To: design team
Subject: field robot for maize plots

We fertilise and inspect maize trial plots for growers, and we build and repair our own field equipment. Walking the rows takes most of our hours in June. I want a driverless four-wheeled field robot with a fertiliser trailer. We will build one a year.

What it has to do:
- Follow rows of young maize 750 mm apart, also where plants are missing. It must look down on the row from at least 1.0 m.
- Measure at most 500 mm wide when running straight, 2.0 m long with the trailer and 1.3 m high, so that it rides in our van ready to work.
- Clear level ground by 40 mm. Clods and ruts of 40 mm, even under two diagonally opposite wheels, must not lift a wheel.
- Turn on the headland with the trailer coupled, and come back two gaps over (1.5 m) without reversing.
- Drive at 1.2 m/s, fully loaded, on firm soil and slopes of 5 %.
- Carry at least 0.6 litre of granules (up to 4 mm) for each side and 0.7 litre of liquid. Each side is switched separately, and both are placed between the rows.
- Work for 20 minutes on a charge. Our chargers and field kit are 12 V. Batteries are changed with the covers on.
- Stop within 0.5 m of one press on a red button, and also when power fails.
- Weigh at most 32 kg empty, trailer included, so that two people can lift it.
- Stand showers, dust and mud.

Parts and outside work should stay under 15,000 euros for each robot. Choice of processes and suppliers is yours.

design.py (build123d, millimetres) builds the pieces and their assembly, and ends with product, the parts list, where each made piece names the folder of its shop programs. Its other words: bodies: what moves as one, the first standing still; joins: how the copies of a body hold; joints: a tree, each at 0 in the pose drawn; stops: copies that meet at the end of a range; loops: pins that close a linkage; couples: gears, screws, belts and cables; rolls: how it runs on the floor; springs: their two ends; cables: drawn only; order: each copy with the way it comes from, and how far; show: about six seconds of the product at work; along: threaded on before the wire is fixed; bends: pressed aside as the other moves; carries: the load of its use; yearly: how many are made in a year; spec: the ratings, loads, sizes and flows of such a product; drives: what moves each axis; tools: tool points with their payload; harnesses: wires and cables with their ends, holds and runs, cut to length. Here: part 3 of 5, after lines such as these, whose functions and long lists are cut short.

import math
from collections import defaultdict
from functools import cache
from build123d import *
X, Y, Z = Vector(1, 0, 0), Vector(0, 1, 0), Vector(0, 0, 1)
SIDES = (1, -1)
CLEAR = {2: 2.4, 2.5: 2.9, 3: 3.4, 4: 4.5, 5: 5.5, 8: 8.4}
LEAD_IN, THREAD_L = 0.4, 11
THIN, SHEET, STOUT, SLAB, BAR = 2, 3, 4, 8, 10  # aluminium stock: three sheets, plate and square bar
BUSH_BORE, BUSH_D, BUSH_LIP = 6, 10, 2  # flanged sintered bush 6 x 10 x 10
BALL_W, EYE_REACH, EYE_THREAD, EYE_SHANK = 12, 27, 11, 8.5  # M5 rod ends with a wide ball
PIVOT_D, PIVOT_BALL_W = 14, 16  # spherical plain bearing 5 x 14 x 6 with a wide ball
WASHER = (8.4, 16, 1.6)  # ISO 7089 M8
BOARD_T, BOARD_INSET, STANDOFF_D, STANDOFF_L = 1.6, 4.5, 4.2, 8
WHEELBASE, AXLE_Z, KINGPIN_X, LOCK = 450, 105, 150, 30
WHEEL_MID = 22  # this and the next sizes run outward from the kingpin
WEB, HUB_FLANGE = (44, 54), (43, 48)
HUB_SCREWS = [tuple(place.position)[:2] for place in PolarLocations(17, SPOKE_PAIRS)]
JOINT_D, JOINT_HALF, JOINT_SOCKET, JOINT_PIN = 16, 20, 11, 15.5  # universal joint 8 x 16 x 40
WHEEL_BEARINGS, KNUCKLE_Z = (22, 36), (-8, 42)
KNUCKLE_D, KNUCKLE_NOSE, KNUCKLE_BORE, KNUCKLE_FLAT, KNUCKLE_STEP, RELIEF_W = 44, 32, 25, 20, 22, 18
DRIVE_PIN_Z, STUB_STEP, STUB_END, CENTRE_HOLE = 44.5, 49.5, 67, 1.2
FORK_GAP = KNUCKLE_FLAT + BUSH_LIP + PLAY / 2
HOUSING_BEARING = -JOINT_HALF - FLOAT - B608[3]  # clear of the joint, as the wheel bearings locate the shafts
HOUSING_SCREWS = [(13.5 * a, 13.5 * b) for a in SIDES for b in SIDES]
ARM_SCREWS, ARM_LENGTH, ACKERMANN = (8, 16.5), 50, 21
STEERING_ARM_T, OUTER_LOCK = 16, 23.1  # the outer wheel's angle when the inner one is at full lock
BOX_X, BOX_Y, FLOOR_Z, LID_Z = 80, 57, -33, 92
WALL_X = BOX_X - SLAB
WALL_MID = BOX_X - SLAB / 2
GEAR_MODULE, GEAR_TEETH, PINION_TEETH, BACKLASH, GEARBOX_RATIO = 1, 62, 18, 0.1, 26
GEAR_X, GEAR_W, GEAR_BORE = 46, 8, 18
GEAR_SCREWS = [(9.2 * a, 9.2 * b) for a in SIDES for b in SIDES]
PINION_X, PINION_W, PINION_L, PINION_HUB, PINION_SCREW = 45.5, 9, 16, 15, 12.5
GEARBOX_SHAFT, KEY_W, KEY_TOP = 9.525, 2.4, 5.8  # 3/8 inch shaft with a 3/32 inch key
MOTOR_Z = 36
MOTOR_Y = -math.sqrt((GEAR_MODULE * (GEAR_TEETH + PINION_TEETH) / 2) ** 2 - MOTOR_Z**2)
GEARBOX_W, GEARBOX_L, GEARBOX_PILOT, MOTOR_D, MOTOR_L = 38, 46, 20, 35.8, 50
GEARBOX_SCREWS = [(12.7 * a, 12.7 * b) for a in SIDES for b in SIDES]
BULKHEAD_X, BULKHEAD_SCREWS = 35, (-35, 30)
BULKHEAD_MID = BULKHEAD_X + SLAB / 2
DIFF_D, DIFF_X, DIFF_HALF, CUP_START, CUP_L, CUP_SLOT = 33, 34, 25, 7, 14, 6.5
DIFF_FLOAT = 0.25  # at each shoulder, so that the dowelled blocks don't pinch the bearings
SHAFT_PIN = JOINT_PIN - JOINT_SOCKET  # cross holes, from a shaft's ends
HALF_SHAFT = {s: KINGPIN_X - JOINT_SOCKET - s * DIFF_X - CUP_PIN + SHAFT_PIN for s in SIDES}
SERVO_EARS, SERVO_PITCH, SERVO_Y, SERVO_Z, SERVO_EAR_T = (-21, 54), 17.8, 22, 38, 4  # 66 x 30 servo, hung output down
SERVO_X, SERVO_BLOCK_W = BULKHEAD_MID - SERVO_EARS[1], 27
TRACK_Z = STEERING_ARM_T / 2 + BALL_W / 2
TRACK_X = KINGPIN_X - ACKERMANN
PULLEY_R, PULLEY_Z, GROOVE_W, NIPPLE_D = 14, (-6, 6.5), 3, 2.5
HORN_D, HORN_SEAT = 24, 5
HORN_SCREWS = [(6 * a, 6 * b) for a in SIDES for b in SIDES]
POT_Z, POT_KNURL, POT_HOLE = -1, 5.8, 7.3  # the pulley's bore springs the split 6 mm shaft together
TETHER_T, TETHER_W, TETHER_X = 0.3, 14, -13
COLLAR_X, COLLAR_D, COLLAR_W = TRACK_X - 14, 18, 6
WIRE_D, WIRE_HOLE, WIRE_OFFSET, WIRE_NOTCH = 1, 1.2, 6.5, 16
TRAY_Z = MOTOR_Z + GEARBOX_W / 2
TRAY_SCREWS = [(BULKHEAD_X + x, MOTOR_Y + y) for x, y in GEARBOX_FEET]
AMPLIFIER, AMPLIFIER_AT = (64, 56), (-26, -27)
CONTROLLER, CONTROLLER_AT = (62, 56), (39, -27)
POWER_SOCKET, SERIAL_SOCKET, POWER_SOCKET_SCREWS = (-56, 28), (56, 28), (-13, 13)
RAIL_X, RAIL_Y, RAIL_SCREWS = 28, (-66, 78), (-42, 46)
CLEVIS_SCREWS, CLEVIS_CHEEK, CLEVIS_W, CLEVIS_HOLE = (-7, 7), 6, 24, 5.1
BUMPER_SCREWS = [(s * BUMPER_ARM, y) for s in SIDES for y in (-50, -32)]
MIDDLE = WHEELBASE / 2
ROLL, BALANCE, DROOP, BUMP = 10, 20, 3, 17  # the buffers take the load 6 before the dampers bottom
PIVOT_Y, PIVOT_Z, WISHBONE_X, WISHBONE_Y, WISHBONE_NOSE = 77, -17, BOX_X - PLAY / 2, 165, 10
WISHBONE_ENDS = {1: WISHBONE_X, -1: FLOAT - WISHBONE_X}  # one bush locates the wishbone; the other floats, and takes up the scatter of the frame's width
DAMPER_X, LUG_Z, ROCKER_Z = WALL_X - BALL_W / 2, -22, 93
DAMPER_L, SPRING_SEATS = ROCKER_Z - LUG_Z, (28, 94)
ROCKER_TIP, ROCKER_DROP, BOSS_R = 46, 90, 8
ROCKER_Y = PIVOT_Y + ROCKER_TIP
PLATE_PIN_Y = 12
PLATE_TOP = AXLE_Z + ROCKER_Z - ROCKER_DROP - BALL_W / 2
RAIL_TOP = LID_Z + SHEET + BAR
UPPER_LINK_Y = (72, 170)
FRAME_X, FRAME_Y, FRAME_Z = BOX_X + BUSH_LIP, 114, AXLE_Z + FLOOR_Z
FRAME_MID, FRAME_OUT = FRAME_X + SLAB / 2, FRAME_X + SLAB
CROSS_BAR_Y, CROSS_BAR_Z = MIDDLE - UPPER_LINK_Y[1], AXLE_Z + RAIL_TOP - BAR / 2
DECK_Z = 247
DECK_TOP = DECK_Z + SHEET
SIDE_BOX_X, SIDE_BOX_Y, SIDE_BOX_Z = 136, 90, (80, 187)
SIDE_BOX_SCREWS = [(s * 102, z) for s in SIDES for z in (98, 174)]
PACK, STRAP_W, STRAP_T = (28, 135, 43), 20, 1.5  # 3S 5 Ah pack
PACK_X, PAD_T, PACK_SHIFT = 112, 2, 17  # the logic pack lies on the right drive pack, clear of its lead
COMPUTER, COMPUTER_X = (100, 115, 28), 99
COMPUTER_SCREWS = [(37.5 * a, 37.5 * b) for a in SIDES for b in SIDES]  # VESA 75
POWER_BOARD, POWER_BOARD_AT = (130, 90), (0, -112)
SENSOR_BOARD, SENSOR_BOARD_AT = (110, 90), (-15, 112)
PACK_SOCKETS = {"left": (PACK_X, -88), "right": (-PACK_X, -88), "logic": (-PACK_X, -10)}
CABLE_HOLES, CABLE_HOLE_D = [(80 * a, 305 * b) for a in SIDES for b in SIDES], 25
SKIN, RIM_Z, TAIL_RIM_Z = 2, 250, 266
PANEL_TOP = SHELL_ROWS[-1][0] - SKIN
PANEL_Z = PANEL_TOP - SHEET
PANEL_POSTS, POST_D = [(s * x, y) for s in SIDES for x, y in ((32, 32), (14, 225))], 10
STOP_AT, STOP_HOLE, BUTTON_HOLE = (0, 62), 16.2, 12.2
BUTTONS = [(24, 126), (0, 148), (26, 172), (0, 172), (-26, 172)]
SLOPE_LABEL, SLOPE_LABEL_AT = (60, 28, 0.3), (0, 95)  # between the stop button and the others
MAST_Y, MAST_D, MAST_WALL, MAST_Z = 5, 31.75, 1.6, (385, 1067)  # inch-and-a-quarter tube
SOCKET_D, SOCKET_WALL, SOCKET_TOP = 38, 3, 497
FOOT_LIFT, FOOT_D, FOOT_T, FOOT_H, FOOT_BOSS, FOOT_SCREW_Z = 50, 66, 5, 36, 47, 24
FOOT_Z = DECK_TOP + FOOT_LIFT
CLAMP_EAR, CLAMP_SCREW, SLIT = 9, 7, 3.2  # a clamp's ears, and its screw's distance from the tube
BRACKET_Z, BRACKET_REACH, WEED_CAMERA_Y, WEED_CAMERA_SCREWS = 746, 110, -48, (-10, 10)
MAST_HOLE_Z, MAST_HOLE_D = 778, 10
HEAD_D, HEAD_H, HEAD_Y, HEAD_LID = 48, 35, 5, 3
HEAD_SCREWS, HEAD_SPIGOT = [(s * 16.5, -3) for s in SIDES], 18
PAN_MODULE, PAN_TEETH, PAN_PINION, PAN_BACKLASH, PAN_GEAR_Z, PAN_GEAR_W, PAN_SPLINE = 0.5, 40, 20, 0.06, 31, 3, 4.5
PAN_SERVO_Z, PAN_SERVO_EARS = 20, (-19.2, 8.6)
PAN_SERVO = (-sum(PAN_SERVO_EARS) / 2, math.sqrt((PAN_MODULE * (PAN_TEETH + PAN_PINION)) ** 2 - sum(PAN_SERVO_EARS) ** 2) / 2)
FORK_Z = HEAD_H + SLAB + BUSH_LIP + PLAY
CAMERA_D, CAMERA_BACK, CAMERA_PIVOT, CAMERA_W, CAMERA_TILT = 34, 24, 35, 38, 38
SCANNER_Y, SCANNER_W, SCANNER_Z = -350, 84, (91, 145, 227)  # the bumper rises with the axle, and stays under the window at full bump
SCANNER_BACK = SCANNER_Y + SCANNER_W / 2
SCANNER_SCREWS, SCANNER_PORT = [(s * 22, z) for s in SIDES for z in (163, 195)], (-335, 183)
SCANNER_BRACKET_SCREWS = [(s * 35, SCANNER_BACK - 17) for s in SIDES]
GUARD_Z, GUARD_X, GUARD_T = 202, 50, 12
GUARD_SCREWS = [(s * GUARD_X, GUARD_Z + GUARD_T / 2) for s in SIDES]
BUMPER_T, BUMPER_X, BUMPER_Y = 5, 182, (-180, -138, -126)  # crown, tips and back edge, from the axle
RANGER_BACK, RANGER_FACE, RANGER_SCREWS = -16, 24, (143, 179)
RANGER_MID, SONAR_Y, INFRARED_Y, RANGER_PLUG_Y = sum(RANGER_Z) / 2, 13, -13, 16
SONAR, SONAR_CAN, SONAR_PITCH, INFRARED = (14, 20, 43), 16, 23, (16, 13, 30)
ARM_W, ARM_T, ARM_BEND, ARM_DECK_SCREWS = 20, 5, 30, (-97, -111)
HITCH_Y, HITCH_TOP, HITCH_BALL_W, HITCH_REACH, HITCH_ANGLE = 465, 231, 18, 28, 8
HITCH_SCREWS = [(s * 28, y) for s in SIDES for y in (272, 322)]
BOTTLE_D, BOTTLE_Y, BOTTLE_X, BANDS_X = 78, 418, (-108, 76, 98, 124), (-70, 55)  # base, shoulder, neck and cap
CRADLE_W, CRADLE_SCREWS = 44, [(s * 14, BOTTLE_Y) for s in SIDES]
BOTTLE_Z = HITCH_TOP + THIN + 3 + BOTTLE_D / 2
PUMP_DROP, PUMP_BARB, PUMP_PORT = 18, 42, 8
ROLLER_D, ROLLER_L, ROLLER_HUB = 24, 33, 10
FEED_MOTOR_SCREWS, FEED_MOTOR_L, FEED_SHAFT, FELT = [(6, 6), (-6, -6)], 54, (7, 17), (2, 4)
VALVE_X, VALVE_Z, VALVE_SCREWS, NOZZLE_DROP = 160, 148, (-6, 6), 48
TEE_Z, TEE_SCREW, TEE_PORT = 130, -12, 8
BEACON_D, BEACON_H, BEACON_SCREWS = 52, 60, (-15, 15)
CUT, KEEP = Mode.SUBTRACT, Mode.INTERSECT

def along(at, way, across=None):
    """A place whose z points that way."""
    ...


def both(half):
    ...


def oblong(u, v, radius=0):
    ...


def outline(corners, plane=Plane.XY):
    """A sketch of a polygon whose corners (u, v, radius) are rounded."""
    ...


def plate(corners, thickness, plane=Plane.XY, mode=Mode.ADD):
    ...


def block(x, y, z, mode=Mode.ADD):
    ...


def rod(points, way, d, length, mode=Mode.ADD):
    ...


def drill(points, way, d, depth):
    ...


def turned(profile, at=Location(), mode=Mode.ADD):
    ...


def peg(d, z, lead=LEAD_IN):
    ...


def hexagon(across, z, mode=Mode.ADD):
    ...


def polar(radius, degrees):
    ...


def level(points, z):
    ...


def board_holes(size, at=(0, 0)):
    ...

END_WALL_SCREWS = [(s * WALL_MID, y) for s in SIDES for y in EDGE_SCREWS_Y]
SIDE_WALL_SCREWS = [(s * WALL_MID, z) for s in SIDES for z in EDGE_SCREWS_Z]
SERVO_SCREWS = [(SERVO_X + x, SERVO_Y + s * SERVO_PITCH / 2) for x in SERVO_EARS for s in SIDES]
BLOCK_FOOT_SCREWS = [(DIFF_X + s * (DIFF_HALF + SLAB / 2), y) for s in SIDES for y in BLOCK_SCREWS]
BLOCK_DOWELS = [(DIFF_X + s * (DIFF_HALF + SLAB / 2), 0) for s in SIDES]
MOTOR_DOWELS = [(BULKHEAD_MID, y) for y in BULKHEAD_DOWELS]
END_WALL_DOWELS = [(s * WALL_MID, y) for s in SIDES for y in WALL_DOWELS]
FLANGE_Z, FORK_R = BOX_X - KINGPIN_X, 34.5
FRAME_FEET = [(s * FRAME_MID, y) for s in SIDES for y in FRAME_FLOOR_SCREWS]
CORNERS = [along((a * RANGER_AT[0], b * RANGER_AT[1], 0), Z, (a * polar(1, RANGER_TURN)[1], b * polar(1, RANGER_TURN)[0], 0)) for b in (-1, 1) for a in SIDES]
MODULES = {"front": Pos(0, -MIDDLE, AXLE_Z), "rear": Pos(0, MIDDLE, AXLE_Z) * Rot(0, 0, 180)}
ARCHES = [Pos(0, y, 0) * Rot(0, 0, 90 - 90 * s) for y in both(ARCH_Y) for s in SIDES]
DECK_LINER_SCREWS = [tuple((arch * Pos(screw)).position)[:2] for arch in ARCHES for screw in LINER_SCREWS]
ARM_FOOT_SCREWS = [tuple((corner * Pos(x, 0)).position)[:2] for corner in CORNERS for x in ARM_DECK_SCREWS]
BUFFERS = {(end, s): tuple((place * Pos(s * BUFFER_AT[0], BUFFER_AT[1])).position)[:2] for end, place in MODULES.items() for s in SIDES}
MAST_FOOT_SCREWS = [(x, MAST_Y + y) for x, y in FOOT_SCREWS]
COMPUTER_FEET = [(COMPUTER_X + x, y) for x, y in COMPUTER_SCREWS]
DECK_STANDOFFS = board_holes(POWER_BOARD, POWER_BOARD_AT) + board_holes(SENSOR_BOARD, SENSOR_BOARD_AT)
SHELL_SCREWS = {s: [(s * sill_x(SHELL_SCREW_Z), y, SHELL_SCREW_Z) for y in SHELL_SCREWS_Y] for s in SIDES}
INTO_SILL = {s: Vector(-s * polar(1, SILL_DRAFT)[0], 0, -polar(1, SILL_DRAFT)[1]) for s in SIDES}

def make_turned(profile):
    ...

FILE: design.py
def make_servo(case, width, ears, holes, hole, ear_t, collar, spline):
    """Origin under the ears, on the output's axis. Case: its two ends, bottom and top."""
    with BuildPart() as servo:
        plate(oblong(case[:2], both(width / 2), width / 12), case[3] - case[2], Plane.XY.offset(case[2]))
        plate(oblong(ears, both(width / 2 - 0.5), 1), ear_t)
        rod([(0, 0, case[3])], Z, collar[0], collar[1])
        drill(holes, Z, hole, ear_t)
        drill([(0, 0, case[3] - 5)], Z, spline + 0.1, 10)
    return servo.part


def make_steering_servo():
    return make_servo((-49.5, 16.5, -41, 15), 30, (-58, 25), [(-x, s * SERVO_PITCH / 2) for x in SERVO_EARS for s in SIDES], 4.5, SERVO_EAR_T, (18, 2), 8)


def make_steering_servo_output():
    """The spline with its round horn."""
    with BuildPart() as output:
        turned([(0, 10.05), (4.02, 10.05), (4.02, 18), (HORN_D / 2, 18, LEAD_IN), (HORN_D / 2, 23, LEAD_IN), (0, 23)])
        drill(level(HORN_SCREWS, 18), Z, 3, 5)
    return output.part


def make_pan_servo_output():
    return make_turned([(0, 1.85), (2.42, 1.85), (2.42, PAN_GEAR_Z - PAN_SERVO_Z), (PAN_SPLINE / 2 + 0.02, PAN_GEAR_Z - PAN_SERVO_Z), (PAN_SPLINE / 2 + 0.02, 13.8, 0.3), (0, 13.8)])


def make_potentiometer_shaft():
    return make_turned([(0, -1.95), (3.02, -1.95), (3.02, 8), (POT_KNURL / 2 + 0.02, 8), (POT_KNURL / 2 + 0.02, 15, LEAD_IN), (0, 15)])


def make_pan_servo():
    return make_servo((-16.7, 6.1, -15.9, 6.8), 12.2, (-21.4, 10.9), [(x, 0) for x in PAN_SERVO_EARS], 2.3, 2.5, (11.6, 4), 4.8)


def make_potentiometer():
    with BuildPart() as pot:
        turned([(0, -8.5), (8.25, -8.5, 0.5), (8.25, 0), (3.5, 0), (3.5, 7), (3.05, 7), (3.05, -2), (0, -2)])
        block(both(7), (4, 14), (-3, -1.5))
    return pot.part


def make_power_socket():
    with BuildPart() as socket:
        plate(oblong(both(6), both(17), 5), 2)
        block(both(4.3), both(8.1), (-9, 4))
        drill([(0, y) for y in POWER_SOCKET_SCREWS], Z, CLEAR[3], 2)
    return socket.part


def make_serial_socket():
    with BuildPart() as socket:
        turned(peg(8, (-10, 9)))
        hexagon(11, (0, 3))
    return socket.part


def make_battery():
    with BuildPart() as pack:
        block(both(PACK[0] / 2), both(PACK[1] / 2), (0, PACK[2]))
        fillet(pack.edges().filter_by(Axis.Y), 3)
    return pack.part


def make_foam_pad():
    with BuildPart() as pad:
        block(both(PACK[0] / 2), both(PACK[1] / 2), (0, PAD_T))
    return pad.part


def make_battery_strap(packs):
    with BuildPart() as strap:
        top = packs * (PAD_T + PACK[2])
        plate(oblong(both(PACK[0] / 2 + STRAP_T), (-THIN - STRAP_T, top + STRAP_T), STRAP_T), STRAP_W, Plane.XZ.offset(-STRAP_W / 2))
        block(both(PACK[0] / 2), both(STRAP_W), (-THIN, top), CUT)
    return strap.part


def make_computer():
    with BuildPart() as computer:
        plate(oblong(both(COMPUTER[0] / 2), both(COMPUTER[1] / 2), 4), COMPUTER[2])
        with Locations((0, 0, COMPUTER[2])), GridLocations(8, 0, 11, 1):
            Box(4, COMPUTER[1], 6, mode=CUT)  # cooling ribs
        drill(COMPUTER_SCREWS, Z, 4, 11)
    return computer.part


def make_stop_button():
    with BuildPart() as stop:
        turned([(0, -30), (7, -30), (7, -12), (8, -12), (8, 0), (10, 0), (10, 4, 0.5), (5, 4), (5, -4), (0, -4)])
    return stop.part


def make_stop_button_head():
    return make_turned([(0, 0), (5, 0), (5, 4), (9, 4), (9, 12), (12, 13), (12, 20, 2), (0, 20)])


def make_slope_label():
    with BuildPart() as label:
        plate(oblong(both(SLOPE_LABEL[0] / 2), both(SLOPE_LABEL[1] / 2), 2), SLOPE_LABEL[2])
    return label.part


def make_push_button():
    return make_turned([(0, -20), (5, -20), (5, -12), (6, -12), (6, 0), (9, 0), (9, 3, 1), (5.5, 3), (5.5, 6, 1), (0, 6)])


def make_clamp_lever():
    """A cam lever with its stud, shut round the mast's clamp. Origin on the mast's axis."""
    with BuildPart() as lever:
        stud, r = SOCKET_D / 2 + CLAMP_SCREW, SOCKET_D / 2 + 8
        turned([(0, -16), (2, -16, 0.5), (2, 0), (4, 0), (4, 4), (0, 4)], along((CLAMP_EAR, stud, 0), X))
        turned(peg(12, both(5), 1), Pos(CLAMP_EAR + 8, stud, 0))
        revolve(outline(oblong((r, r + 3), both(4), 1), Plane.XZ.rotated((0, 0, -25))), Axis.Z, 78)
    return lever.part


def make_row_camera():
    """Origin on its tilt axis; it looks along +z."""
    with BuildPart() as camera:
        turned([(0, -CAMERA_BACK), (CAMERA_D / 2, -CAMERA_BACK, 3), (CAMERA_D / 2, 22), (CAMERA_D / 2 - 4, 22), (CAMERA_D / 2 - 4, 25), (6, 25), (4, 26.5), (0, 26.5)])
        rod([(-CAMERA_W / 2, 0, 0)], X, 12, CAMERA_W)
        for s in SIDES:
            drill([(s * CAMERA_W / 2, 0, 0)], -s * X, 3, 7.5)
    return camera.part


def make_weed_camera():
    with BuildPart() as camera:
        plate(oblong(both(20), (0, 50), 5), 26, Plane.XZ.offset(-13))
        drill([(x, 0) for x in WEED_CAMERA_SCREWS], Z, 3, 6)
    return camera.part


def make_scanner():
    with BuildPart() as scanner:
        half = SCANNER_W / 2
        plate([(-half, -half, 32), (half, -half, 32), (half, half, 4), (-half, half, 4)], SCANNER_Z[2] - SCANNER_Z[1], Plane.XY.offset(SCANNER_Z[1]))
        chamfer(scanner.edges().group_by(Axis.Z)[0] + scanner.edges().group_by(Axis.Z)[-1], 2)
        block(both(8), (-half, 1.5 - half), (SCANNER_Z[1] + 5, SCANNER_Z[1] + 26), CUT)  # status display
        drill([(x, half, z) for x, z in SCANNER_SCREWS], -Y, 4, 11)
    return scanner.part


def make_scanner_window():
    return make_turned([(0, SCANNER_Z[0]), (30, SCANNER_Z[0], 3), (37, SCANNER_Z[1] - 6), (39, SCANNER_Z[1] - 6), (39, SCANNER_Z[1]), (0, SCANNER_Z[1])])


def make_ultrasonic_ranger():
    with BuildPart() as ranger:
        block((0, SONAR[0]), both(SONAR[1] / 2), both(SONAR[2] / 2))
        rod([(SONAR[0], 0, z) for z in both(SONAR_PITCH / 2)], X, SONAR_CAN, 12)
        drill([(SONAR[0] + 11, 0, z) for z in both(SONAR_PITCH / 2)], X, SONAR_CAN - 3, 1)
    return ranger.part


def make_infrared_ranger():
    with BuildPart() as ranger:
        block((0, INFRARED[0]), both(INFRARED[1] / 2), both(INFRARED[2] / 2))
        rod([(INFRARED[0], 0, z) for z in both(9.5)], X, 8, 6)
    return ranger.part


def make_bottle():
    with BuildPart() as bottle:
        base, shoulder, neck, cap = BOTTLE_X
        for wall, mode in ((0, Mode.ADD), (1, CUT)):
            r = BOTTLE_D / 2 - wall
            revolve(outline([(0, base + wall), (r, base + wall, 8 - wall), (r, shoulder - wall / 2, 20 - wall), (16 - 3.5 * wall, neck - wall / 2), (16 - 3.5 * wall, cap - 8 + wall), (0, cap - 8 + wall)], Plane.XZ), mode=mode)
    return bottle.part


def make_bottle_cap():
    neck, cap = BOTTLE_X[2:]
    return make_turned([(16, neck + 1), (19.5, neck + 1, 0.5), (19.5, cap - 5, 2), (8, cap - 3), (7, cap + 8), (2, cap + 8), (2, cap - 8), (16, cap - 8)])


def make_bottle_band():
    """A rubber band round bottle and cradle. Origin on the bottle's axis."""
    with BuildPart() as band:
        for thick, mode in ((1.5, Mode.ADD), (0, CUT)):
            r, x, z = BOTTLE_D / 2 + thick, CRADLE_W / 2 + thick / 2, HITCH_TOP - BOTTLE_Z - thick
            touch = math.degrees(math.atan2(z, x) + math.acos(r / math.hypot(x, z)))
            with BuildSketch(Plane.YZ):
                with BuildLine():
                    ThreePointArc(polar(r, touch), (0, r), polar(r, 180 - touch))
                    Polyline(polar(r, 180 - touch), (-x, z), (x, z), polar(r, touch))
                make_face()
            extrude(amount=4, both=True, mode=mode)
    return band.part


def make_pump():
    """Origin on its foot; the head with both ports lies toward +x."""
    with BuildPart() as pump:
        block(both(20), both(10), (-PUMP_DROP, 0))
        turned([(0, -45), (12, -45, 1), (12, 0), (14.5, 0), (14.5, PUMP_BARB - 10, 1), (0, PUMP_BARB - 10)], along((0, 0, -PUMP_DROP), X))
        rod([(PUMP_BARB - 10, y, -PUMP_DROP) for y in both(PUMP_PORT)], X, 4, 10)
        drill([(x, 0) for x, _ in CRADLE_SCREWS], -Z, 4, 7.5)
    return pump.part


def make_spray_valve():
    """Origin on its foot; the hose comes in from behind."""
    with BuildPart() as valve:
        plate(oblong(both(10), (0, 22), 3), 28, Plane.XY.offset(-14))
        rod([(0, 22, 0)], Y, 4, 6)
        rod([(0, 11, 0)], -Z, 9, NOZZLE_DROP)
        drill([(0, 0, z) for z in VALVE_SCREWS], Y, 3, 7.5)
    return valve.part


def make_nozzle():
    with BuildPart() as nozzle:
        hexagon(14, (-8, 0))
        turned([(0.5, -20), (3, -20), (6, -14), (6, -8), (0.5, -8)])
    return nozzle.part


def make_hose_tee():
    """Origin on its foot; the inlet passes through the apron, and the two outlets point rearward."""
    with BuildPart() as tee:
        plate(oblong(both(TEE_PORT + 6), (0, 14), 2), 12 - TEE_SCREW, Plane.XY.offset(TEE_SCREW - 5))
        rod([(0, 0, 0)], -Y, 8, STOUT + 2)
        rod([(0, 0, 0)], -Y, 4, STOUT + 10)
        rod([(x, 14, 0) for x in both(TEE_PORT)], Y, 4, 8)
        drill([(0, 8, 0)], -Y, 2.4, 30)
        drill([(-TEE_PORT - 2, 8, 0)], X, 3, 2 * TEE_PORT + 4)
        drill([(x, 8, 0) for x in both(TEE_PORT)], Y, 2.4, 30)
        drill([(0, 0, TEE_SCREW)], Y, 3, 7.5)
    return tee.part


def make_feed_motor():
    with BuildPart() as motor:
        turned([(0, -FEED_MOTOR_L), (11, -FEED_MOTOR_L, 1), (11, 0, 0.3), (6, 0), (6, 2), (2.03, 2), (2.03, -6), (0, -6)])
        drill(FEED_MOTOR_SCREWS, -Z, 2, 4.5)
    return motor.part


def make_feed_motor_shaft():
    with BuildPart() as shaft:
        turned(peg(4, (-5.95, FEED_SHAFT[1]), 0.3))
        block((1.5, 3), both(3), FEED_SHAFT, CUT)
    return shaft.part


def make_roller_hub():
    with BuildPart() as hub:
        hexagon(ROLLER_HUB, FEED_SHAFT)
        drill([(0, 0)], Z, 4.04, FEED_SHAFT[1])
        block((1.52, 3), both(2), FEED_SHAFT)
    return hub.part


def make_beacon_base():
    with BuildPart() as base:
        turned(peg(BEACON_D, (0, 12), 1))
        drill([(x, 0) for x in BEACON_SCREWS], Z, 3, 7)
    return base.part


def make_beacon_lens():
    with BuildPart() as lens:
        r = BEACON_D / 2
        revolve(outline([(r - 3, 0), (r, 0), (r - 1, BEACON_H, 8), (0, BEACON_H), (0, BEACON_H - 2), (r - 3, BEACON_H - 2, 6)], Plane.XZ))
    return lens.part


def make_hood_knob():
    with BuildPart() as knob:
        turned([(0, -12), (2, -12, 0.5), (2, 0), (20, 0, 1), (20, 9, 2), (0, 9)])
        drill([polar(22, 30 * k) for k in range(12)], Z, 7, 9)
    return knob.part


# ---------------------------------------------------------------- Putting it together

# Threads in metal, the rod ends' too, are set with a threadlocker that spares ABS. The covers' screws go in dry; wheel and hitch nuts have nylon inserts.
PLACES, BODIES, NAMED = defaultdict(list), defaultdict(list, frame=[]), {}
JOINS, JOINTS, LOOPS, COUPLES, STOPS, SPRINGS, DRIVES, CORDS, WHEELS, BENDS = ([] for _ in range(10))

class Bench:
    """A sub-assembly that stands at a place in the robot. It notes each copy's place and body, and the order of fitting."""

    def __init__(self, place=Location(), body="frame"):
        self.place, self.body, self.steps = place, body, []

    def point(self, at):
        return [round(v, 4) for v in (self.place * Pos(Vector(at))).position]

    def way(self, way):
        return [round(v, 6) for v in (self.place * Pos(Vector(way))).position - self.place.position]

    def copy(self, piece, at=Location(), body=None):
        PLACES[piece].append(self.place * at)
        name = f"{piece}-{len(PLACES[piece])}"
        BODIES[body or self.body].append(name)
        return name

    def step(self, names, side, travel):
        self.steps.append({"put": names, "from": self.way(side), "travel": travel})
        return names

    def put(self, piece, at=Location(), side=Z, travel=150, body=None, **joins):
        name = self.step([self.copy(piece, at, body)], side, travel)[0]
        JOINS.extend([name, other, how] for how, other in joins.items())
        return name

    def fit(self, name, group, side=Z, travel=150):
        self.steps.append({"group": name, "steps": group.steps})
        self.step(["@" + name], side, travel)

    def screws(self, piece, points, way, body=None):
        return self.step([self.copy(piece, along(p, -way), body) for p in points], -way, 30)

    def standoffs(self, sheet, points, z):
        names = self.step([self.copy("Board standoff", Pos(x, y, z)) for x, y in points], -Z, 20)
        JOINS.extend([name, sheet, "press"] for name in names)

    def dowels(self, floor, points):
        names = self.step([self.copy("Pin 3x8", along((x, y, FLOOR_Z - SHEET), -Z)) for x, y in points], -Z, 20)
        JOINS.extend([name, floor, "press"] for name in names)

    def clinch_nuts(self, sheet, points, side):
        names = self.step([self.copy("Clinch nut", along(p, side)) for p in points], side, 10)
        JOINS.extend([name, sheet, "press"] for name in names)

    def power_socket(self, at, side):
        name = self.put("Power socket", along(at, side, X), side, 30)
        self.screws("Button screw M3x6", [Vector(at) + y * Y + 2 * side for y in POWER_SOCKET_SCREWS], -side)
        return name

    def board(self, piece, size, at, z):
        name = self.put(piece, Pos(*at, z + STANDOFF_L))
        self.screws("Button screw M3x6", level(board_holes(size, at), z + STANDOFF_L + BOARD_T), -Z)
        return name

    def bearing(self, size, at, side, housing, shaft_body):
        outer, _ = self.step([self.copy(f"Bearing {size} outer ring", at), self.copy(f"Bearing {size} inner ring", at, shaft_body)], side, 70)
        JOINS.append([outer, housing, "press"])

    def wheel_bearings(self, housing, wheel):
        self.bearing("6901", Pos(0, 0, WHEEL_BEARINGS[0]), -Z, housing, wheel)
        self.put("Bearing spacer", travel=30, body=wheel)
        self.bearing("6901", Pos(0, 0, WHEEL_BEARINGS[1]), Z, housing, wheel)

    def joint(self, name, kind, on, moves, at, axis, **more):
        JOINTS.append({"name": name, "type": kind, "on": on, "moves": moves, "at": self.point(at), "axis": self.way(axis), **more})

    def loop(self, first, second, at, axis, **more):
        LOOPS.append({"between": [first, second], "at": self.point(at), "axis": self.way(axis), **more})


def ball_link(place, name, piece, ends, bodies, bolts):
    """A threaded rod with two rod ends, whose balls are bolted to two bodies."""
    link, (a, b) = Bench(place, name), map(Vector, ends)
    link.put(piece, along(a, b - a))
    for at, inward, body, bolt in zip((a, b), (b - a, a - b), bodies, bolts):
        link.step([link.copy("Rod end", along(at, bolt, inward)), link.copy("Rod end ball", along(at, bolt), body)], -inward.normalized(), 20)
    link.joint(name, "ball", bodies[0], name, a, bolts[0])
    link.loop(name, bodies[1], b, bolts[1], type="ball")
    return link


def fit_wheel(bench, place, name, carrier):
    """Drive pin, wheel and nut, on the stub axle at this place."""
    axle = Bench(place, name)
    wheel = Bench(place, name)
    axle.put("Pin 3x20", along((10, 0, DRIVE_PIN_Z), X, Z), -X, 40, press=NAMED[name])
    rim = wheel.put("Wheel")
    WHEELS.append([name, wheel.put("Tyre", along((0, 0, WHEEL_MID), Z * axle.way(Z)[0]), glue=rim)])
    wheel.put("Wheel hub", side=-Z)
    wheel.screws("Button screw M4x10", level(HUB_SCREWS, WEB[1]), -Z)
    axle.fit(name, wheel, Z, 100)
    axle.put("Wheel washer", Pos(0, 0, WEB[1]), Z, 30)
    axle.put("Wheel nut", Pos(0, 0, WEB[1] + WASHER[2]), Z, 30)
    axle.joint(name, "hinge", carrier, name, (0, 0, WHEEL_MID), Z * round(axle.way(Z)[0]))
    bench.steps += axle.steps


def corner_name(end, s):
    return f"{end} {'left' if (s > 0) == (end == 'front') else 'right'}"


def kingpin(end, s):
    return MODULES[end] * along((s * KINGPIN_X, 0, 0), s * X, Y)


def axle_half(end, s):
    """End wall, forked housing, shafts and knuckle of one side."""
    corner, module, place = corner_name(end, s), f"{end} module", kingpin(end, s)
    shaft, cross, knuckle, wheel = (f"{corner} {part}" for part in ("half shaft", "cross", "knuckle", "wheel"))
    half, wall = Bench(place, module), Bench(MODULES[end], module)
    wall.steps = half.steps
    housing = half.put("Axle housing")
    half.bearing("608", Pos(0, 0, HOUSING_BEARING), Z, housing, shaft)
    for v in SIDES:
        half.put("Bush", along((0, v * FORK_GAP, 0), -v * Y), -v * Y, 12, press=housing)
        half.steps[-1]["path"] = [half.way(-v * 12 * Y), half.way(40 * Z)]
    cheek = wall.put("End wall", Pos(s * WALL_MID, 0, 0), -s * X, 30)
    NAMED[f"{corner} wiper"] = wall.put("Rod wiper", along((s * WALL_X, ARM_LENGTH, TRACK_Z), -s * X, Y), -s * X, 10, glue=cheek)
    half.screws("Button screw M4x16", level(HOUSING_SCREWS, FLANGE_Z - SLAB), Z)
    start = -JOINT_SOCKET - HALF_SHAFT[s]
    inner = half.put("Short half shaft" if s > 0 else "Long half shaft", Pos(0, 0, start), -Z, 160, shaft)
    half.put("Pin 3x12", along((6, 0, start + SHAFT_PIN), X, Z), X, 20, shaft, press=inner)
    half.steps[-2:] = [{"group": shaft, "steps": half.steps[-2:]}, {**half.steps[-2], "put": ["@" + shaft]}]
    half.step([half.copy("Inner yoke", Rot(180, 0, 0), shaft), half.copy("Joint cross", body=cross), half.copy("Outer yoke", body=wheel)], Z, 60)
    half.put("Pin 3x16", along((8, 0, -JOINT_PIN), X, Z), X, 40, shaft, press=inner)
    NAMED[wheel] = half.put("Stub axle", side=Z, travel=30, body=wheel)
    half.put("Pin 3x16", along((8, 0, JOINT_PIN), X, Z), X, 40, wheel, press=NAMED[wheel])

    carrier = Bench(place, knuckle)
    carrier.wheel_bearings(carrier.put("Knuckle"), wheel)
    half.fit(knuckle, carrier, Z, 100)
    for v in SIDES:
        half.put("Shoulder screw", along((0, v * KNUCKLE_FLAT, 0), v * Y), v * Y, 30, knuckle)
    centre = (s * KINGPIN_X, 0, 0)
    wall.joint(f"{corner} steering", "hinge", module, knuckle, centre, Z, range=(-OUTER_LOCK, LOCK) if s > 0 else both(LOCK + 4))
    wall.joint(shaft, "hinge", module, shaft, centre, wall.way(X))
    wall.joint(cross, "hinge", shaft, cross, centre, Y, range=both(LOCK + 4))
    wall.loop(cross, wheel, centre, Z)
    return half


def axle_module(end):
    place, body = MODULES[end], f"{end} module"
    case, pinion, pulley, track = (f"{end} {part}" for part in ("differential", "pinion", "pulley", "track rod"))
    module, mesh = Bench(place, body), Vector(0, MOTOR_Y, MOTOR_Z)
    floor = NAMED[f"{end} floor"] = module.put("Module floor", Pos(0, 0, FLOOR_Z - SHEET))
    module.clinch_nuts(floor, level(BUMPER_SCREWS, FLOOR_Z), Z)
    if end == "rear":
        module.screws("Button screw M4x6", level(BUMPER_SCREWS, FLOOR_Z - SHEET), Z)

    axle = Bench(place, body)
    outputs = [axle.copy("Differential output", along((DIFF_X, 0, 0), s * X, Y), f"{corner_name(end, s)} half shaft") for s in SIDES]
    differential = axle.step([axle.copy("Differential", along((DIFF_X, 0, 0), X, mesh), case), *outputs], Z, 50)[0]
    gear_at = along((GEAR_X, 0, 0), X, mesh)
    gear = axle.put("Axle gear", gear_at, X, 60, case)
    axle.screws("Cap screw M3x12", [(gear_at * Pos(x, y, GEAR_W)).position for x, y in GEAR_SCREWS], -X, case)
    for s in SIDES:
        pedestal = Bench(place * Pos(DIFF_X + s * DIFF_HALF, 0, 0) * Rot(0, 0, 90 - 90 * s), body)
        pedestal.bearing("6901", along((DIFF_FLOAT, 0, 0), X), -X, pedestal.put("Bearing block"), case)
        axle.fit(f"{corner_name(end, s)} bearing block", pedestal, s * X, 40)
    module.fit(case, axle)
    module.dowels(floor, BLOCK_DOWELS)
    module.screws("Button screw M4x12", level(BLOCK_FOOT_SCREWS, FLOOR_Z - SHEET), Z)

    drive, face = Bench(place, body), Vector(BULKHEAD_X, MOTOR_Y, MOTOR_Z)
    keyed = lambda x: along((x, MOTOR_Y, MOTOR_Z), X, -mesh) * Rot(0, 0, 180 / PINION_TEETH)
    drive.put("Motor bulkhead", Pos(BULKHEAD_X, 0, 0))
    can = along(face - GEARBOX_L * X, -X, Y)
    unit = [drive.copy("Gearbox", Pos(face)), drive.copy("Gearbox shaft", keyed(BULKHEAD_X), pinion), drive.copy("Drive motor", can), drive.copy("Encoder", can)]
    gearbox, shaft, NAMED[f"{end} motor"], NAMED[f"{end} encoder"] = drive.step(unit, -X, 60)
    NAMED[f"{end} thermistor"] = drive.put("Thermistor", can * Pos(0, 0, MOTOR_L / 2), -Y, 10, glue=NAMED[f"{end} motor"])
    drive.screws("Button screw M3x16", [face + (SLAB, y, z) for y, z in GEARBOX_SCREWS], -X)
    module.fit(f"{end} motor", drive)
    module.dowels(floor, MOTOR_DOWELS)
    module.screws("Button screw M4x12", [(BULKHEAD_MID, y, FLOOR_Z - SHEET) for y in BULKHEAD_SCREWS], Z)
    small = module.put("Drive pinion", keyed(PINION_X), X, 50, pinion)
    module.put("Set screw M3x5", keyed(PINION_X) * along((-GEARBOX_SHAFT / 2 - 4.99, 0, PINION_SCREW), -X), Plane(keyed(0)).x_dir * -1, 40, pinion)

    sensor = Bench(place * Pos(SERVO_X, SERVO_Y, 0), body)
    sensor.put("Potentiometer tether")
    NAMED[f"{end} potentiometer"], knurl = sensor.step([sensor.copy("Potentiometer", Pos(0, 0, POT_Z)), sensor.copy("Potentiometer shaft", Pos(0, 0, POT_Z), pulley)], -Z, 50)
    sensor.put("Potentiometer nut", Pos(0, 0, POT_Z + TETHER_T))
    module.fit(f"{end} potentiometer", sensor)
    module.put("Servo block", Pos(SERVO_X, SERVO_Y, 0))
    module.screws("Button screw M4x12", level(SERVO_SCREWS[:2], FLOOR_Z - SHEET), Z)
    steering, hung = Bench(sensor.place, body), Pos(0, 0, SERVO_Z + SERVO_EAR_T) * Rot(0, 180, 0)
    servo, horn = steering.step([steering.copy("Steering servo", hung), steering.copy("Steering servo output", hung, pulley)], Z, 100)
    NAMED[f"{end} servo"] = servo
    steering.put("Steering pulley", Pos(0, 0, TRACK_Z), -Z, 30, pulley, press=knurl)  # pushed on by hand, like a knob
    steering.screws("Button screw M3x16", level(HORN_SCREWS, TRACK_Z + PULLEY_Z[0]), Z, pulley)
    module.fit(f"{end} servo", steering, Z, 100)
    module.screws("Cap screw M4x12", level(SERVO_SCREWS, SERVO_Z + SERVO_EAR_T), -Z)

    for s in SIDES:
        module.fit(f"{corner_name(end, s)} axle half", axle_half(end, s), s * X, 120)
    module.dowels(floor, END_WALL_DOWELS)
    module.screws("Button screw M4x12", level(END_WALL_SCREWS, FLOOR_Z - SHEET), Z)
    link = module.put("Track rod", along((-TRACK_X, ARM_LENGTH, TRACK_Z), X), X, 400, track)
    for s in SIDES:
        ball, collar, knuckle = (s * TRACK_X, ARM_LENGTH, TRACK_Z), Vector(s * COLLAR_X, ARM_LENGTH, TRACK_Z), f"{corner_name(end, s)} knuckle"
        tip = Bench(place, track)
        tip.step([tip.copy("Rod end", along(ball, Z, -s * X)), tip.copy("Rod end ball", Pos(ball), knuckle)], Z, 20)
        tip.put("Wire adjuster", along(collar, X, Z), -s * X, 30)
        tip.screws("Set screw M3x5", [collar + (EYE_SHANK / 2 + 5) * Y], -Y)
        module.fit(f"{corner_name(end, s)} rod end", tip, s * X, 100)
        BENDS.append([NAMED[f"{corner_name(end, s)} wiper"], link])
        arm = Bench(kingpin(end, s), knuckle)
        arm.steps = module.steps
        arm.put("Steering arm", side=X, travel=60)
        arm.screws("Cap screw M4x16", [(KNUCKLE_FLAT + SLAB, 0, z) for z in ARM_SCREWS], -X)
        module.screws("Cap screw M5x20", [Vector(ball) + BALL_W / 2 * Z], -Z, knuckle)
        CORDS.append({"d": 1, "finish": "steel", "through": [[track, module.point(collar - WIRE_OFFSET * Y - s * COLLAR_W / 2 * X), module.way(-s * X)], [pulley, module.point((SERVO_X, SERVO_Y + PULLEY_R, TRACK_Z)), module.way(-s * X)]]})

    tray = Bench(place, body)
    NAMED[f"{end} tray"] = tray.put("Board tray", Pos(0, 0, TRAY_Z))
    tray.standoffs(NAMED[f"{end} tray"], board_holes(AMPLIFIER, AMPLIFIER_AT) + board_holes(CONTROLLER, CONTROLLER_AT), TRAY_Z)
    module.fit(f"{end} board tray", tray)
    module.screws("Button screw M3x8", level(TRAY_SCREWS, TRAY_Z + THIN), -Z)
    NAMED[f"{end} amplifier"] = module.board("Amplifier board", AMPLIFIER, AMPLIFIER_AT, TRAY_Z)
    NAMED[f"{end} controller"] = module.board("Axle board", CONTROLLER, CONTROLLER_AT, TRAY_Z)

    lid, top = Bench(place, body), LID_Z + SHEET
    NAMED[f"{end} lid"] = lid.put("Module lid", Pos(0, 0, LID_Z))
    for x in both(RAIL_X):
        lid.put("Top rail", Pos(x, 0, top))
        lid.screws("Button screw M4x12", [(x, y, LID_Z) for y in RAIL_SCREWS], Z)
    NAMED[f"{end} power"] = lid.power_socket((*POWER_SOCKET, top), Z)
    NAMED[f"{end} serial"] = lid.put("Serial socket", Pos(*SERIAL_SOCKET, top))
    lid.put("Serial socket nut", Pos(*SERIAL_SOCKET, LID_Z - 2.5), -Z, 30)
    module.fit(f"{end} lid", lid)
    module.screws("Button screw M4x12", level(END_WALL_SCREWS, top), -Z)

    wall = Bench(place, body)
    wall.put("Inner wall", along((0, BOX_Y + SHEET, 0), -Y, X))
    wall.put("Clevis", Pos(0, PIVOT_Y, PIVOT_Z), Y)
    wall.screws("Button screw M4x8", [(x, BOX_Y, PIVOT_Z) for x in CLEVIS_SCREWS], Y)
    module.fit(f"{end} inner wall", wall, Y, 60)
    module.put("Outer wall", along((0, -BOX_Y, 0), -Y, X), -Y, 60)
    for s in SIDES:
        module.screws("Button screw M4x12", [(x, s * (BOX_Y + SHEET), z) for x, z in SIDE_WALL_SCREWS], -s * Y)

    lead, other = corner_name(end, 1), corner_name(end, -1)
    module.joint(f"{end} drive", "hinge", body, case, (DIFF_X, 0, 0), module.way(X))
    module.joint(pinion, "hinge", body, pinion, face, module.way(X))
    module.joint(pulley, "hinge", body, pulley, (SERVO_X, SERVO_Y, TRACK_Z), Z, range=both(100))
    # The track rod's ends are ball joints, which work in one plane
    module.joint(track, "hinge", f"{lead} knuckle", track, (TRACK_X, ARM_LENGTH, TRACK_Z), Z)
    module.loop(track, f"{other} knuckle", (-TRACK_X, ARM_LENGTH, TRACK_Z), Z)
    COUPLES.append({"follows": pinion, "drive": f"{end} drive", "ratio": -GEAR_TEETH / PINION_TEETH, "between": [small, gear]})
    # The differential lets the wheels differ in a bend; these ratios are those of running straight
    COUPLES.extend({"follows": f"{corner_name(end, s)} half shaft", "drive": f"{end} drive", "ratio": 1, "between": [output, differential], "unit": True} for s, output in zip(SIDES, outputs))
    COUPLES.append({"follows": pulley, "drive": track, "ratio": -2.8, "cable": True})  # one ratio for the whole lock: the pulley follows the rod's sideways travel
    DRIVES.append({"joint": f"{end} drive", "by": [gearbox, shaft], "rated": 3, "peak": 6.5, "speed": 770})  # 90:1 in all, at 7 A and 14 A
    DRIVES.append({"joint": f"{lead} steering", "by": [servo, horn], "rated": 2.3, "peak": 6.8, "speed": 100})
    return module


def fit_damper(rocker, corner, s, module):
    """A spring-damper, hung from its rocker's tip."""
    tube, piston = f"{corner} damper", f"{corner} damper rod"
    top, lug = Vector(s * DAMPER_X, PIVOT_Y, ROCKER_Z), Vector(s * DAMPER_X, PIVOT_Y, LUG_Z)
    seats = [top - z * Z for z in SPRING_SEATS]
    case, ram, spring = rocker.copy("Damper body", along(top, X, -Z), tube), rocker.copy("Damper rod", along(top, X, -Z), piston), rocker.copy("Damper spring", along(seats[0], -Z), tube)
    rocker.step([case, ram, spring, rocker.copy("Damper ball", along(top, X)), rocker.copy("Damper ball", along(lug, X), module)], -s * X, 40)
    rocker.screws("Cap screw M5x20", [top - s * BALL_W / 2 * X], s * X)
    rocker.joint(tube, "ball", rocker.body, tube, top, X)
    rocker.joint(f"{corner} spring", "slide", tube, piston, top, Z, range=(-DROOP, BUMP))
    rocker.loop(piston, module, lug, X, type="ball")
    STOPS.extend({"joint": f"{corner} spring", "at": at, "between": [ram, case]} for at in (-DROOP, BUMP))
    SPRINGS.append({"copy": spring, "from": [tube, rocker.point(seats[0])], "to": [piston, rocker.point(seats[1])]})


def hang_module(robot, end):
    """Wishbone, rockers, module, locating links and dampers of one end."""
    place, module, wishbone = MODULES[end], f"{end} module", f"{end} wishbone"
    bench, arm, pivot = Bench(place), Bench(place, wishbone), Vector(0, PIVOT_Y, PIVOT_Z)
    bench.steps = robot.steps
    nose = arm.put("Wishbone", Pos(0, WISHBONE_Y, PIVOT_Z))
    outer_ring, _ = arm.step([arm.copy("Pivot bearing", Pos(pivot)), arm.copy("Pivot ball", Pos(pivot), module)], Z, 30)
    JOINS.append([outer_ring, nose, "press"])
    bench.fit(wishbone, arm, -Y)
    for s in SIDES:
        corner, x = corner_name(end, s), s * DAMPER_X
        bench.put("Shoulder screw" if s > 0 else "Long shoulder screw", along((WISHBONE_ENDS[s], WISHBONE_Y, PIVOT_Z), s * X), s * X, 30, wishbone)
        rocker, link = Bench(place, f"{corner} rocker"), f"{corner} balance rod"
        bench.joint(rocker.body, "hinge", "frame", rocker.body, (s * WALL_MID, ROCKER_Y, ROCKER_Z), X)
        lever = rocker.put("Rocker", Pos(s * WALL_MID, ROCKER_Y, ROCKER_Z))
        rocker.put("Bush", along((s * BOX_X, ROCKER_Y, ROCKER_Z), s * X), s * X, 20, press=lever)
        foot, pin = Vector(x, ROCKER_Y, ROCKER_Z - ROCKER_DROP), Vector(x, MIDDLE - PLATE_PIN_Y, ROCKER_Z - ROCKER_DROP)
        rocker.fit(link, ball_link(place, link, "Balance rod", (foot, pin), (rocker.body, "balancing plate"), (X, Z)), -s * X, 30)
        rocker.screws("Cap screw M5x20", [foot - s * BALL_W / 2 * X], s * X)
        fit_damper(rocker, corner, s, module)
        bench.fit(rocker.body, rocker, -Y, 200)
        bench.put("Shoulder screw", along((s * FRAME_X, ROCKER_Y, ROCKER_Z), -s * X), -s * X, 30)
        bench.screws("Cap screw M5x20", [pin + BALL_W / 2 * Z], -Z, "balancing plate")
    bench.fit(module, axle_module(end), -Y)
    bench.screws("Cap screw M5x30", [pivot + (PIVOT_BALL_W / 2 + CLEVIS_CHEEK) * Z], -Z, module)
    bench.joint(wishbone, "hinge", "frame", wishbone, (0, WISHBONE_Y, PIVOT_Z), X)
    bench.joint(f"{end} axle roll", "ball", wishbone, module, pivot, bench.way(Y), range={"turn": both(ROLL)})
    for s in SIDES:
        corner = corner_name(end, s)
        link, ends = f"{corner} locating link", [Vector(s * RAIL_X, y, RAIL_TOP + BALL_W / 2) for y in reversed(UPPER_LINK_Y)]
        bench.fit(link, ball_link(place, link, "Locating link", ends, ("frame", module), (Z, Z)))
        for at, body in zip(ends, ("frame", module)):
            bench.screws("Hexagon screw M5x20", [at + BALL_W / 2 * Z], -Z, body)  # a spanner reaches these under the deck
        bench.screws("Cap screw M5x20", [(s * (DAMPER_X - BALL_W / 2), PIVOT_Y, LUG_Z)], s * X, module)


PACKS = {"left": Pos(PACK_X, 0, SIDE_BOX_Z[0] + THIN), "right": Pos(-PACK_X, 0, SIDE_BOX_Z[0] + THIN)}
PACKS["logic"] = PACKS["right"] * Pos(0, PACK_SHIFT, PAD_T + PACK[2])


def chassis(robot):
    robot.put("Frame floor", Pos(0, 0, FRAME_Z - SHEET))
    robot.put("Plate post", Pos(0, 0, FRAME_Z))
    robot.screws("Button screw M5x12", [(0, 0, FRAME_Z - SHEET)], Z)
    balance, under = Bench(body="balancing plate"), PLATE_TOP - SLAB
    balance.put("Bush", along((0, 0, under), -Z), -Z, 20, press=balance.put("Balancing plate", Pos(0, 0, under)))
    robot.fit(balance.body, balance)
    robot.put("Shoulder screw", Pos(0, 0, under - BUSH_LIP))
    robot.joint(balance.body, "hinge", "frame", balance.body, (0, 0, under), Z, range=both(BALANCE))
    for s, hand in zip(SIDES, ("left", "right")):
        side = Bench()
        cheek = side.put("Frame side", Pos(s * FRAME_MID, 0, 0))
        for y in both(MIDDLE - WISHBONE_Y):
            side.put("Bush", along((s * FRAME_X, y, AXLE_Z + PIVOT_Z), -s * X), -s * X, 20, press=cheek)
        robot.fit(f"{hand} frame side", side)
    robot.screws("Button screw M4x12", level(FRAME_FEET, FRAME_Z - SHEET), Z)
    for y in SIDES:
        robot.put("Cross bar", Pos(0, y * CROSS_BAR_Y, CROSS_BAR_Z))
        for s in SIDES:
            robot.put("Deck stay" if s == y else "Mirrored deck stay", Pos(s * FRAME_OUT, 0, 0) * Rot(0, 0, 90 - 90 * s), s * X)
            robot.screws("Cap screw M4x20", [(s * (FRAME_OUT + STOUT), y * CROSS_BAR_Y, CROSS_BAR_Z)], -s * X)
    for end in MODULES:
        hang_module(robot, end)
    front = Bench(MODULES["front"], "front module")
    front.steps = robot.steps
    front.put("Bumper", Pos(0, 0, FLOOR_Z - SHEET - BUMPER_T), -Z, 40)
    front.screws("Button screw M4x10", level(BUMPER_SCREWS, FLOOR_Z - SHEET - BUMPER_T), Z)
    for s, hand in zip(SIDES, ("left", "right")):
        box = Bench()
        under = box.put("Side box", Pos(s * FRAME_OUT, 0, 0) * Rot(0, 0, 90 - 90 * s))
        for name in ["left"] if s > 0 else ["right", "logic"]:
            pad = box.put("Foam pad", PACKS[name], glue=under)
            under = NAMED[f"{name} battery"] = box.put("Battery", PACKS[name] * Pos(0, 0, PAD_T), rests=pad)
        band = box.copy("Short strap" if s > 0 else "Long strap", PACKS[hand])
        box.steps.append({"put": [band], "in_place": "tied"})
        JOINS.append([band, under, "tie"])
        robot.fit(f"{hand} side box", box, s * X)
        robot.screws("Button screw M4x10", [(s * (FRAME_OUT + THIN), y, z) for y, z in SIDE_BOX_SCREWS], -s * X)


def deck():
    top = Bench()
    top.standoffs(top.put("Deck", Pos(0, 0, DECK_Z)), DECK_STANDOFFS, DECK_Z)
    for s in SIDES:
        top.clinch_nuts("Deck-1", [Vector(p) + INTO_SILL[s] * (SKIN + SHEET) for p in SHELL_SCREWS[s]], INTO_SILL[s])
    for name, at in PACK_SOCKETS.items():
        NAMED[f"{name} battery socket"] = top.power_socket((*at, DECK_Z), -Z)  # all three packs are changed with the shell on
    for x, y in CABLE_HOLES:
        top.put("Grommet", Pos(x, y, DECK_Z), Z, 20)
    for (end, s), (x, y) in BUFFERS.items():
        buffer = top.put("Buffer", along((x, y, DECK_Z), -Z), -Z, 20)
        STOPS.append({"joint": f"{end} axle roll.turn", "at": -s * ROLL * (1 if end == "front" else -1), "between": [NAMED[f"{end} lid"], buffer]})
    top.screws("Button screw M8x12", level(BUFFERS.values(), DECK_TOP), -Z)
    top.put("Computer", Pos(COMPUTER_X, 0, DECK_TOP))
    top.step([top.copy("Panel post", Pos(x, y, DECK_TOP)) for x, y in PANEL_POSTS], Z, 50)
    top.step([top.copy("Mast standoff", Pos(x, y, DECK_TOP)) for x, y in MAST_FOOT_SCREWS], Z, 150)
    top.screws("Button screw M4x12", level(COMPUTER_FEET + PANEL_POSTS + MAST_FOOT_SCREWS, DECK_Z), Z)
    top.board("Power board", POWER_BOARD, POWER_BOARD_AT, DECK_Z)
    top.board("Sensor board", SENSOR_BOARD, SENSOR_BOARD_AT, DECK_Z)
    top.put("Mast foot", Pos(0, MAST_Y, FOOT_Z))
    top.screws("Cap screw M4x12", level(MAST_FOOT_SCREWS, FOOT_Z + FOOT_T), -Z)
    top.put("Mast socket", Pos(0, MAST_Y, FOOT_Z + FOOT_T))
    for s in SIDES:
        top.screws("Button screw M3x8", [(s * FOOT_BOSS / 2, MAST_Y, FOOT_Z + FOOT_SCREW_Z)], -s * X)
    for k, place in enumerate(CORNERS, 1):
        corner, back = Bench(place), Vector(RANGER_BACK, 0, RANGER_MID)
        corner.put("Ranger holder", Pos(back))
        corner.put("Ultrasonic ranger", Pos(back + SONAR_Y * Y), -X, 40)
        corner.put("Infrared ranger", Pos(back + INFRARED_Y * Y), -X, 40)
        corner.put("Ranger housing", side=-X, travel=60)
        corner.put("Corner arm", side=-X, travel=30)
        corner.screws("Tapping screw 2.9x16", [(RANGER_BACK - THIN - ARM_T, 0, z) for z in RANGER_SCREWS], X)
        top.fit(f"corner {k}", corner, -Z, 40)
    top.screws("Button screw M4x8", level(ARM_FOOT_SCREWS, DECK_TOP), -Z)
    for arch in ARCHES:
        top.put("Arch liner", arch, Plane(arch).x_dir, 80)
    top.screws("Button screw M3x6", level(DECK_LINER_SCREWS, DECK_Z - SHEET), Z)

    nose = Bench()
    nose.put("Scanner bracket", Pos(0, SCANNER_BACK, 0))
    nose.step([nose.copy(piece, Pos(0, SCANNER_Y, 0)) for piece in ("Laser scanner", "Scanner window")], -Y, 60)
    nose.put("Scanner guard", Pos(0, SCANNER_BACK, GUARD_Z), -Y)
    nose.screws("Button screw M4x12", [(x, SCANNER_BACK + STOUT, z) for x, z in SCANNER_SCREWS + GUARD_SCREWS], -Y)
    top.fit("scanner", nose, -Z, 40)
    top.screws("Button screw M4x8", level(SCANNER_BRACKET_SCREWS, DECK_TOP), -Z)

    tail, lying = Bench(), along((0, BOTTLE_Y, BOTTLE_Z), X)
    tail.put("Hitch bracket")
    cradle = tail.put("Bottle cradle", Pos(0, BOTTLE_Y, HITCH_TOP))
    tail.put("Pump", Pos(0, BOTTLE_Y, HITCH_TOP - STOUT), -Z)
    tail.screws("Button screw M4x12", level(CRADLE_SCREWS, HITCH_TOP + THIN), -Z)
    bottle = tail.put("Bottle", lying, rests=cradle)
    tail.put("Bottle cap", lying, X, 40)
    for x in BANDS_X:
        band = tail.copy("Bottle band", Pos(x, BOTTLE_Y, BOTTLE_Z))
        tail.steps.append({"put": [band], "in_place": "tied"})
        JOINS.append([band, bottle, "tie"])
    top.fit("sprayer", tail, Y)
    top.screws("Button screw M4x8", level(HITCH_SCREWS, DECK_TOP), -Z)
    return top


def control_panel():
    panel = Bench()
    panel.put("Control panel", Pos(0, 0, PANEL_Z))
    panel.put("Slope label", Pos(*SLOPE_LABEL_AT, PANEL_TOP), Z, 50, glue="Control panel-1")
    panel.step([panel.copy(piece, Pos(*STOP_AT, PANEL_TOP)) for piece in ("Stop button", "Stop button head")], Z, 50)
    panel.put("Stop button nut", Pos(*STOP_AT, PANEL_Z - 4), -Z, 50)
    panel.step([panel.copy("Push button" if k else "Main switch", Pos(x, y, PANEL_TOP)) for k, (x, y) in enumerate(BUTTONS)], Z, 50)
    panel.step([panel.copy("Push button nut", Pos(x, y, PANEL_Z - 3)) for x, y in BUTTONS], -Z, 50)
    return panel


HEAD = Pos(0, MAST_Y, MAST_Z[1])
CAMERA = along((0, 0, FORK_Z + CAMERA_PIVOT), (0, -polar(1, CAMERA_TILT)[0], -polar(1, CAMERA_TILT)[1]), X)


def mast():
    tube, head, pan = Bench(Pos(0, MAST_Y, 0)), Bench(HEAD), Bench(HEAD, "camera")
    pole = tube.put("Mast", Pos(0, 0, MAST_Z[0]))
    tube.put("Mast bracket", Pos(0, 0, BRACKET_Z), Z, 400, clamp=pole)
    tube.screws("Cap screw M4x16", [(CLAMP_EAR, MAST_D / 2 + CLAMP_SCREW, BRACKET_Z + SLAB / 2)], -X)
    tube.put("Mast grommet", Pos(0, 0, MAST_HOLE_Z), -Y, 20)
    tube.step([tube.copy("Weed camera", Pos(0, WEED_CAMERA_Y, BRACKET_Z + SLAB)), tube.copy("Weed camera lens", along((0, WEED_CAMERA_Y - 13, BRACKET_Z + SLAB + 29), -Y))], -Y, 100)
    tube.screws("Cap screw M3x12", [(x, WEED_CAMERA_Y, BRACKET_Z) for x in WEED_CAMERA_SCREWS], Z)

    head.put("Head housing")
    seated, mesh = Pos(*PAN_SERVO, PAN_SERVO_Z), Vector(PAN_SERVO)
    servo, spline = head.step([head.copy("Pan servo", seated), head.copy("Pan servo output", seated, "pan gear")], Z, 50)
    head.screws("Tapping screw 2.2x9.5", [mesh + (x, 0, PAN_SERVO_Z + 2.5) for x in PAN_SERVO_EARS], -Z)
    bearing = math.degrees(math.atan2(mesh.Y, mesh.X))
    gear = head.put("Pan gear", along((*PAN_SERVO, PAN_GEAR_Z), Z, -mesh) * Rot(0, 0, (180 + bearing * PAN_PINION) / PAN_TEETH), Z, 30, "pan gear", press=spline)
    pan.put("Pan bush", Pos(0, 0, HEAD_H + SLAB), Z, 20, "frame", press=pan.put("Head lid", Pos(0, 0, HEAD_H), body="frame"))
    spindle = pan.put("Pan spindle", Pos(0, 0, PAN_GEAR_Z), -Z, 30)
    head.fit("head lid", pan)
    head.screws("Tapping screw 2.9x9.5", level(HEAD_SCREWS, HEAD_H + HEAD_LID), -Z)
    head.put("Camera fork", Pos(0, 0, FORK_Z), body="camera")
    head.put("Spindle nut", Pos(0, 0, FORK_Z + THIN), body="camera")
    head.step([head.copy(piece, CAMERA, "camera") for piece in ("Row camera", "Row camera hood")], Z, 100)
    for s in SIDES:
        head.screws("Button screw M3x8", [(s * (CAMERA_W / 2 + THIN), 0, FORK_Z + CAMERA_PIVOT)], -s * X, "camera")
    tube.fit("camera head", head)
    tube.screws("Tapping screw 2.9x9.5", [(0, MAST_D / 2, MAST_Z[1] - HEAD_SPIGOT / 2)], -Y)
    head.joint("camera pan", "hinge", "frame", "camera", (0, 0, FORK_Z), Z, range=both(180))
    head.joint("pan gear", "hinge", "frame", "pan gear", (*PAN_SERVO, PAN_GEAR_Z), Z, range=both(90))
    COUPLES.append({"follows": "pan gear", "drive": "camera pan", "ratio": -PAN_PINION / PAN_TEETH, "between": [gear, spindle]})
    DRIVES.append({"joint": "camera pan", "by": [servo, spline], "rated": 0.03, "peak": 0.08, "speed": 180})
    return tube


TRAILER = Pos(0, HITCH_Y, 0) * Rot(0, 0, HITCH_ANGLE)
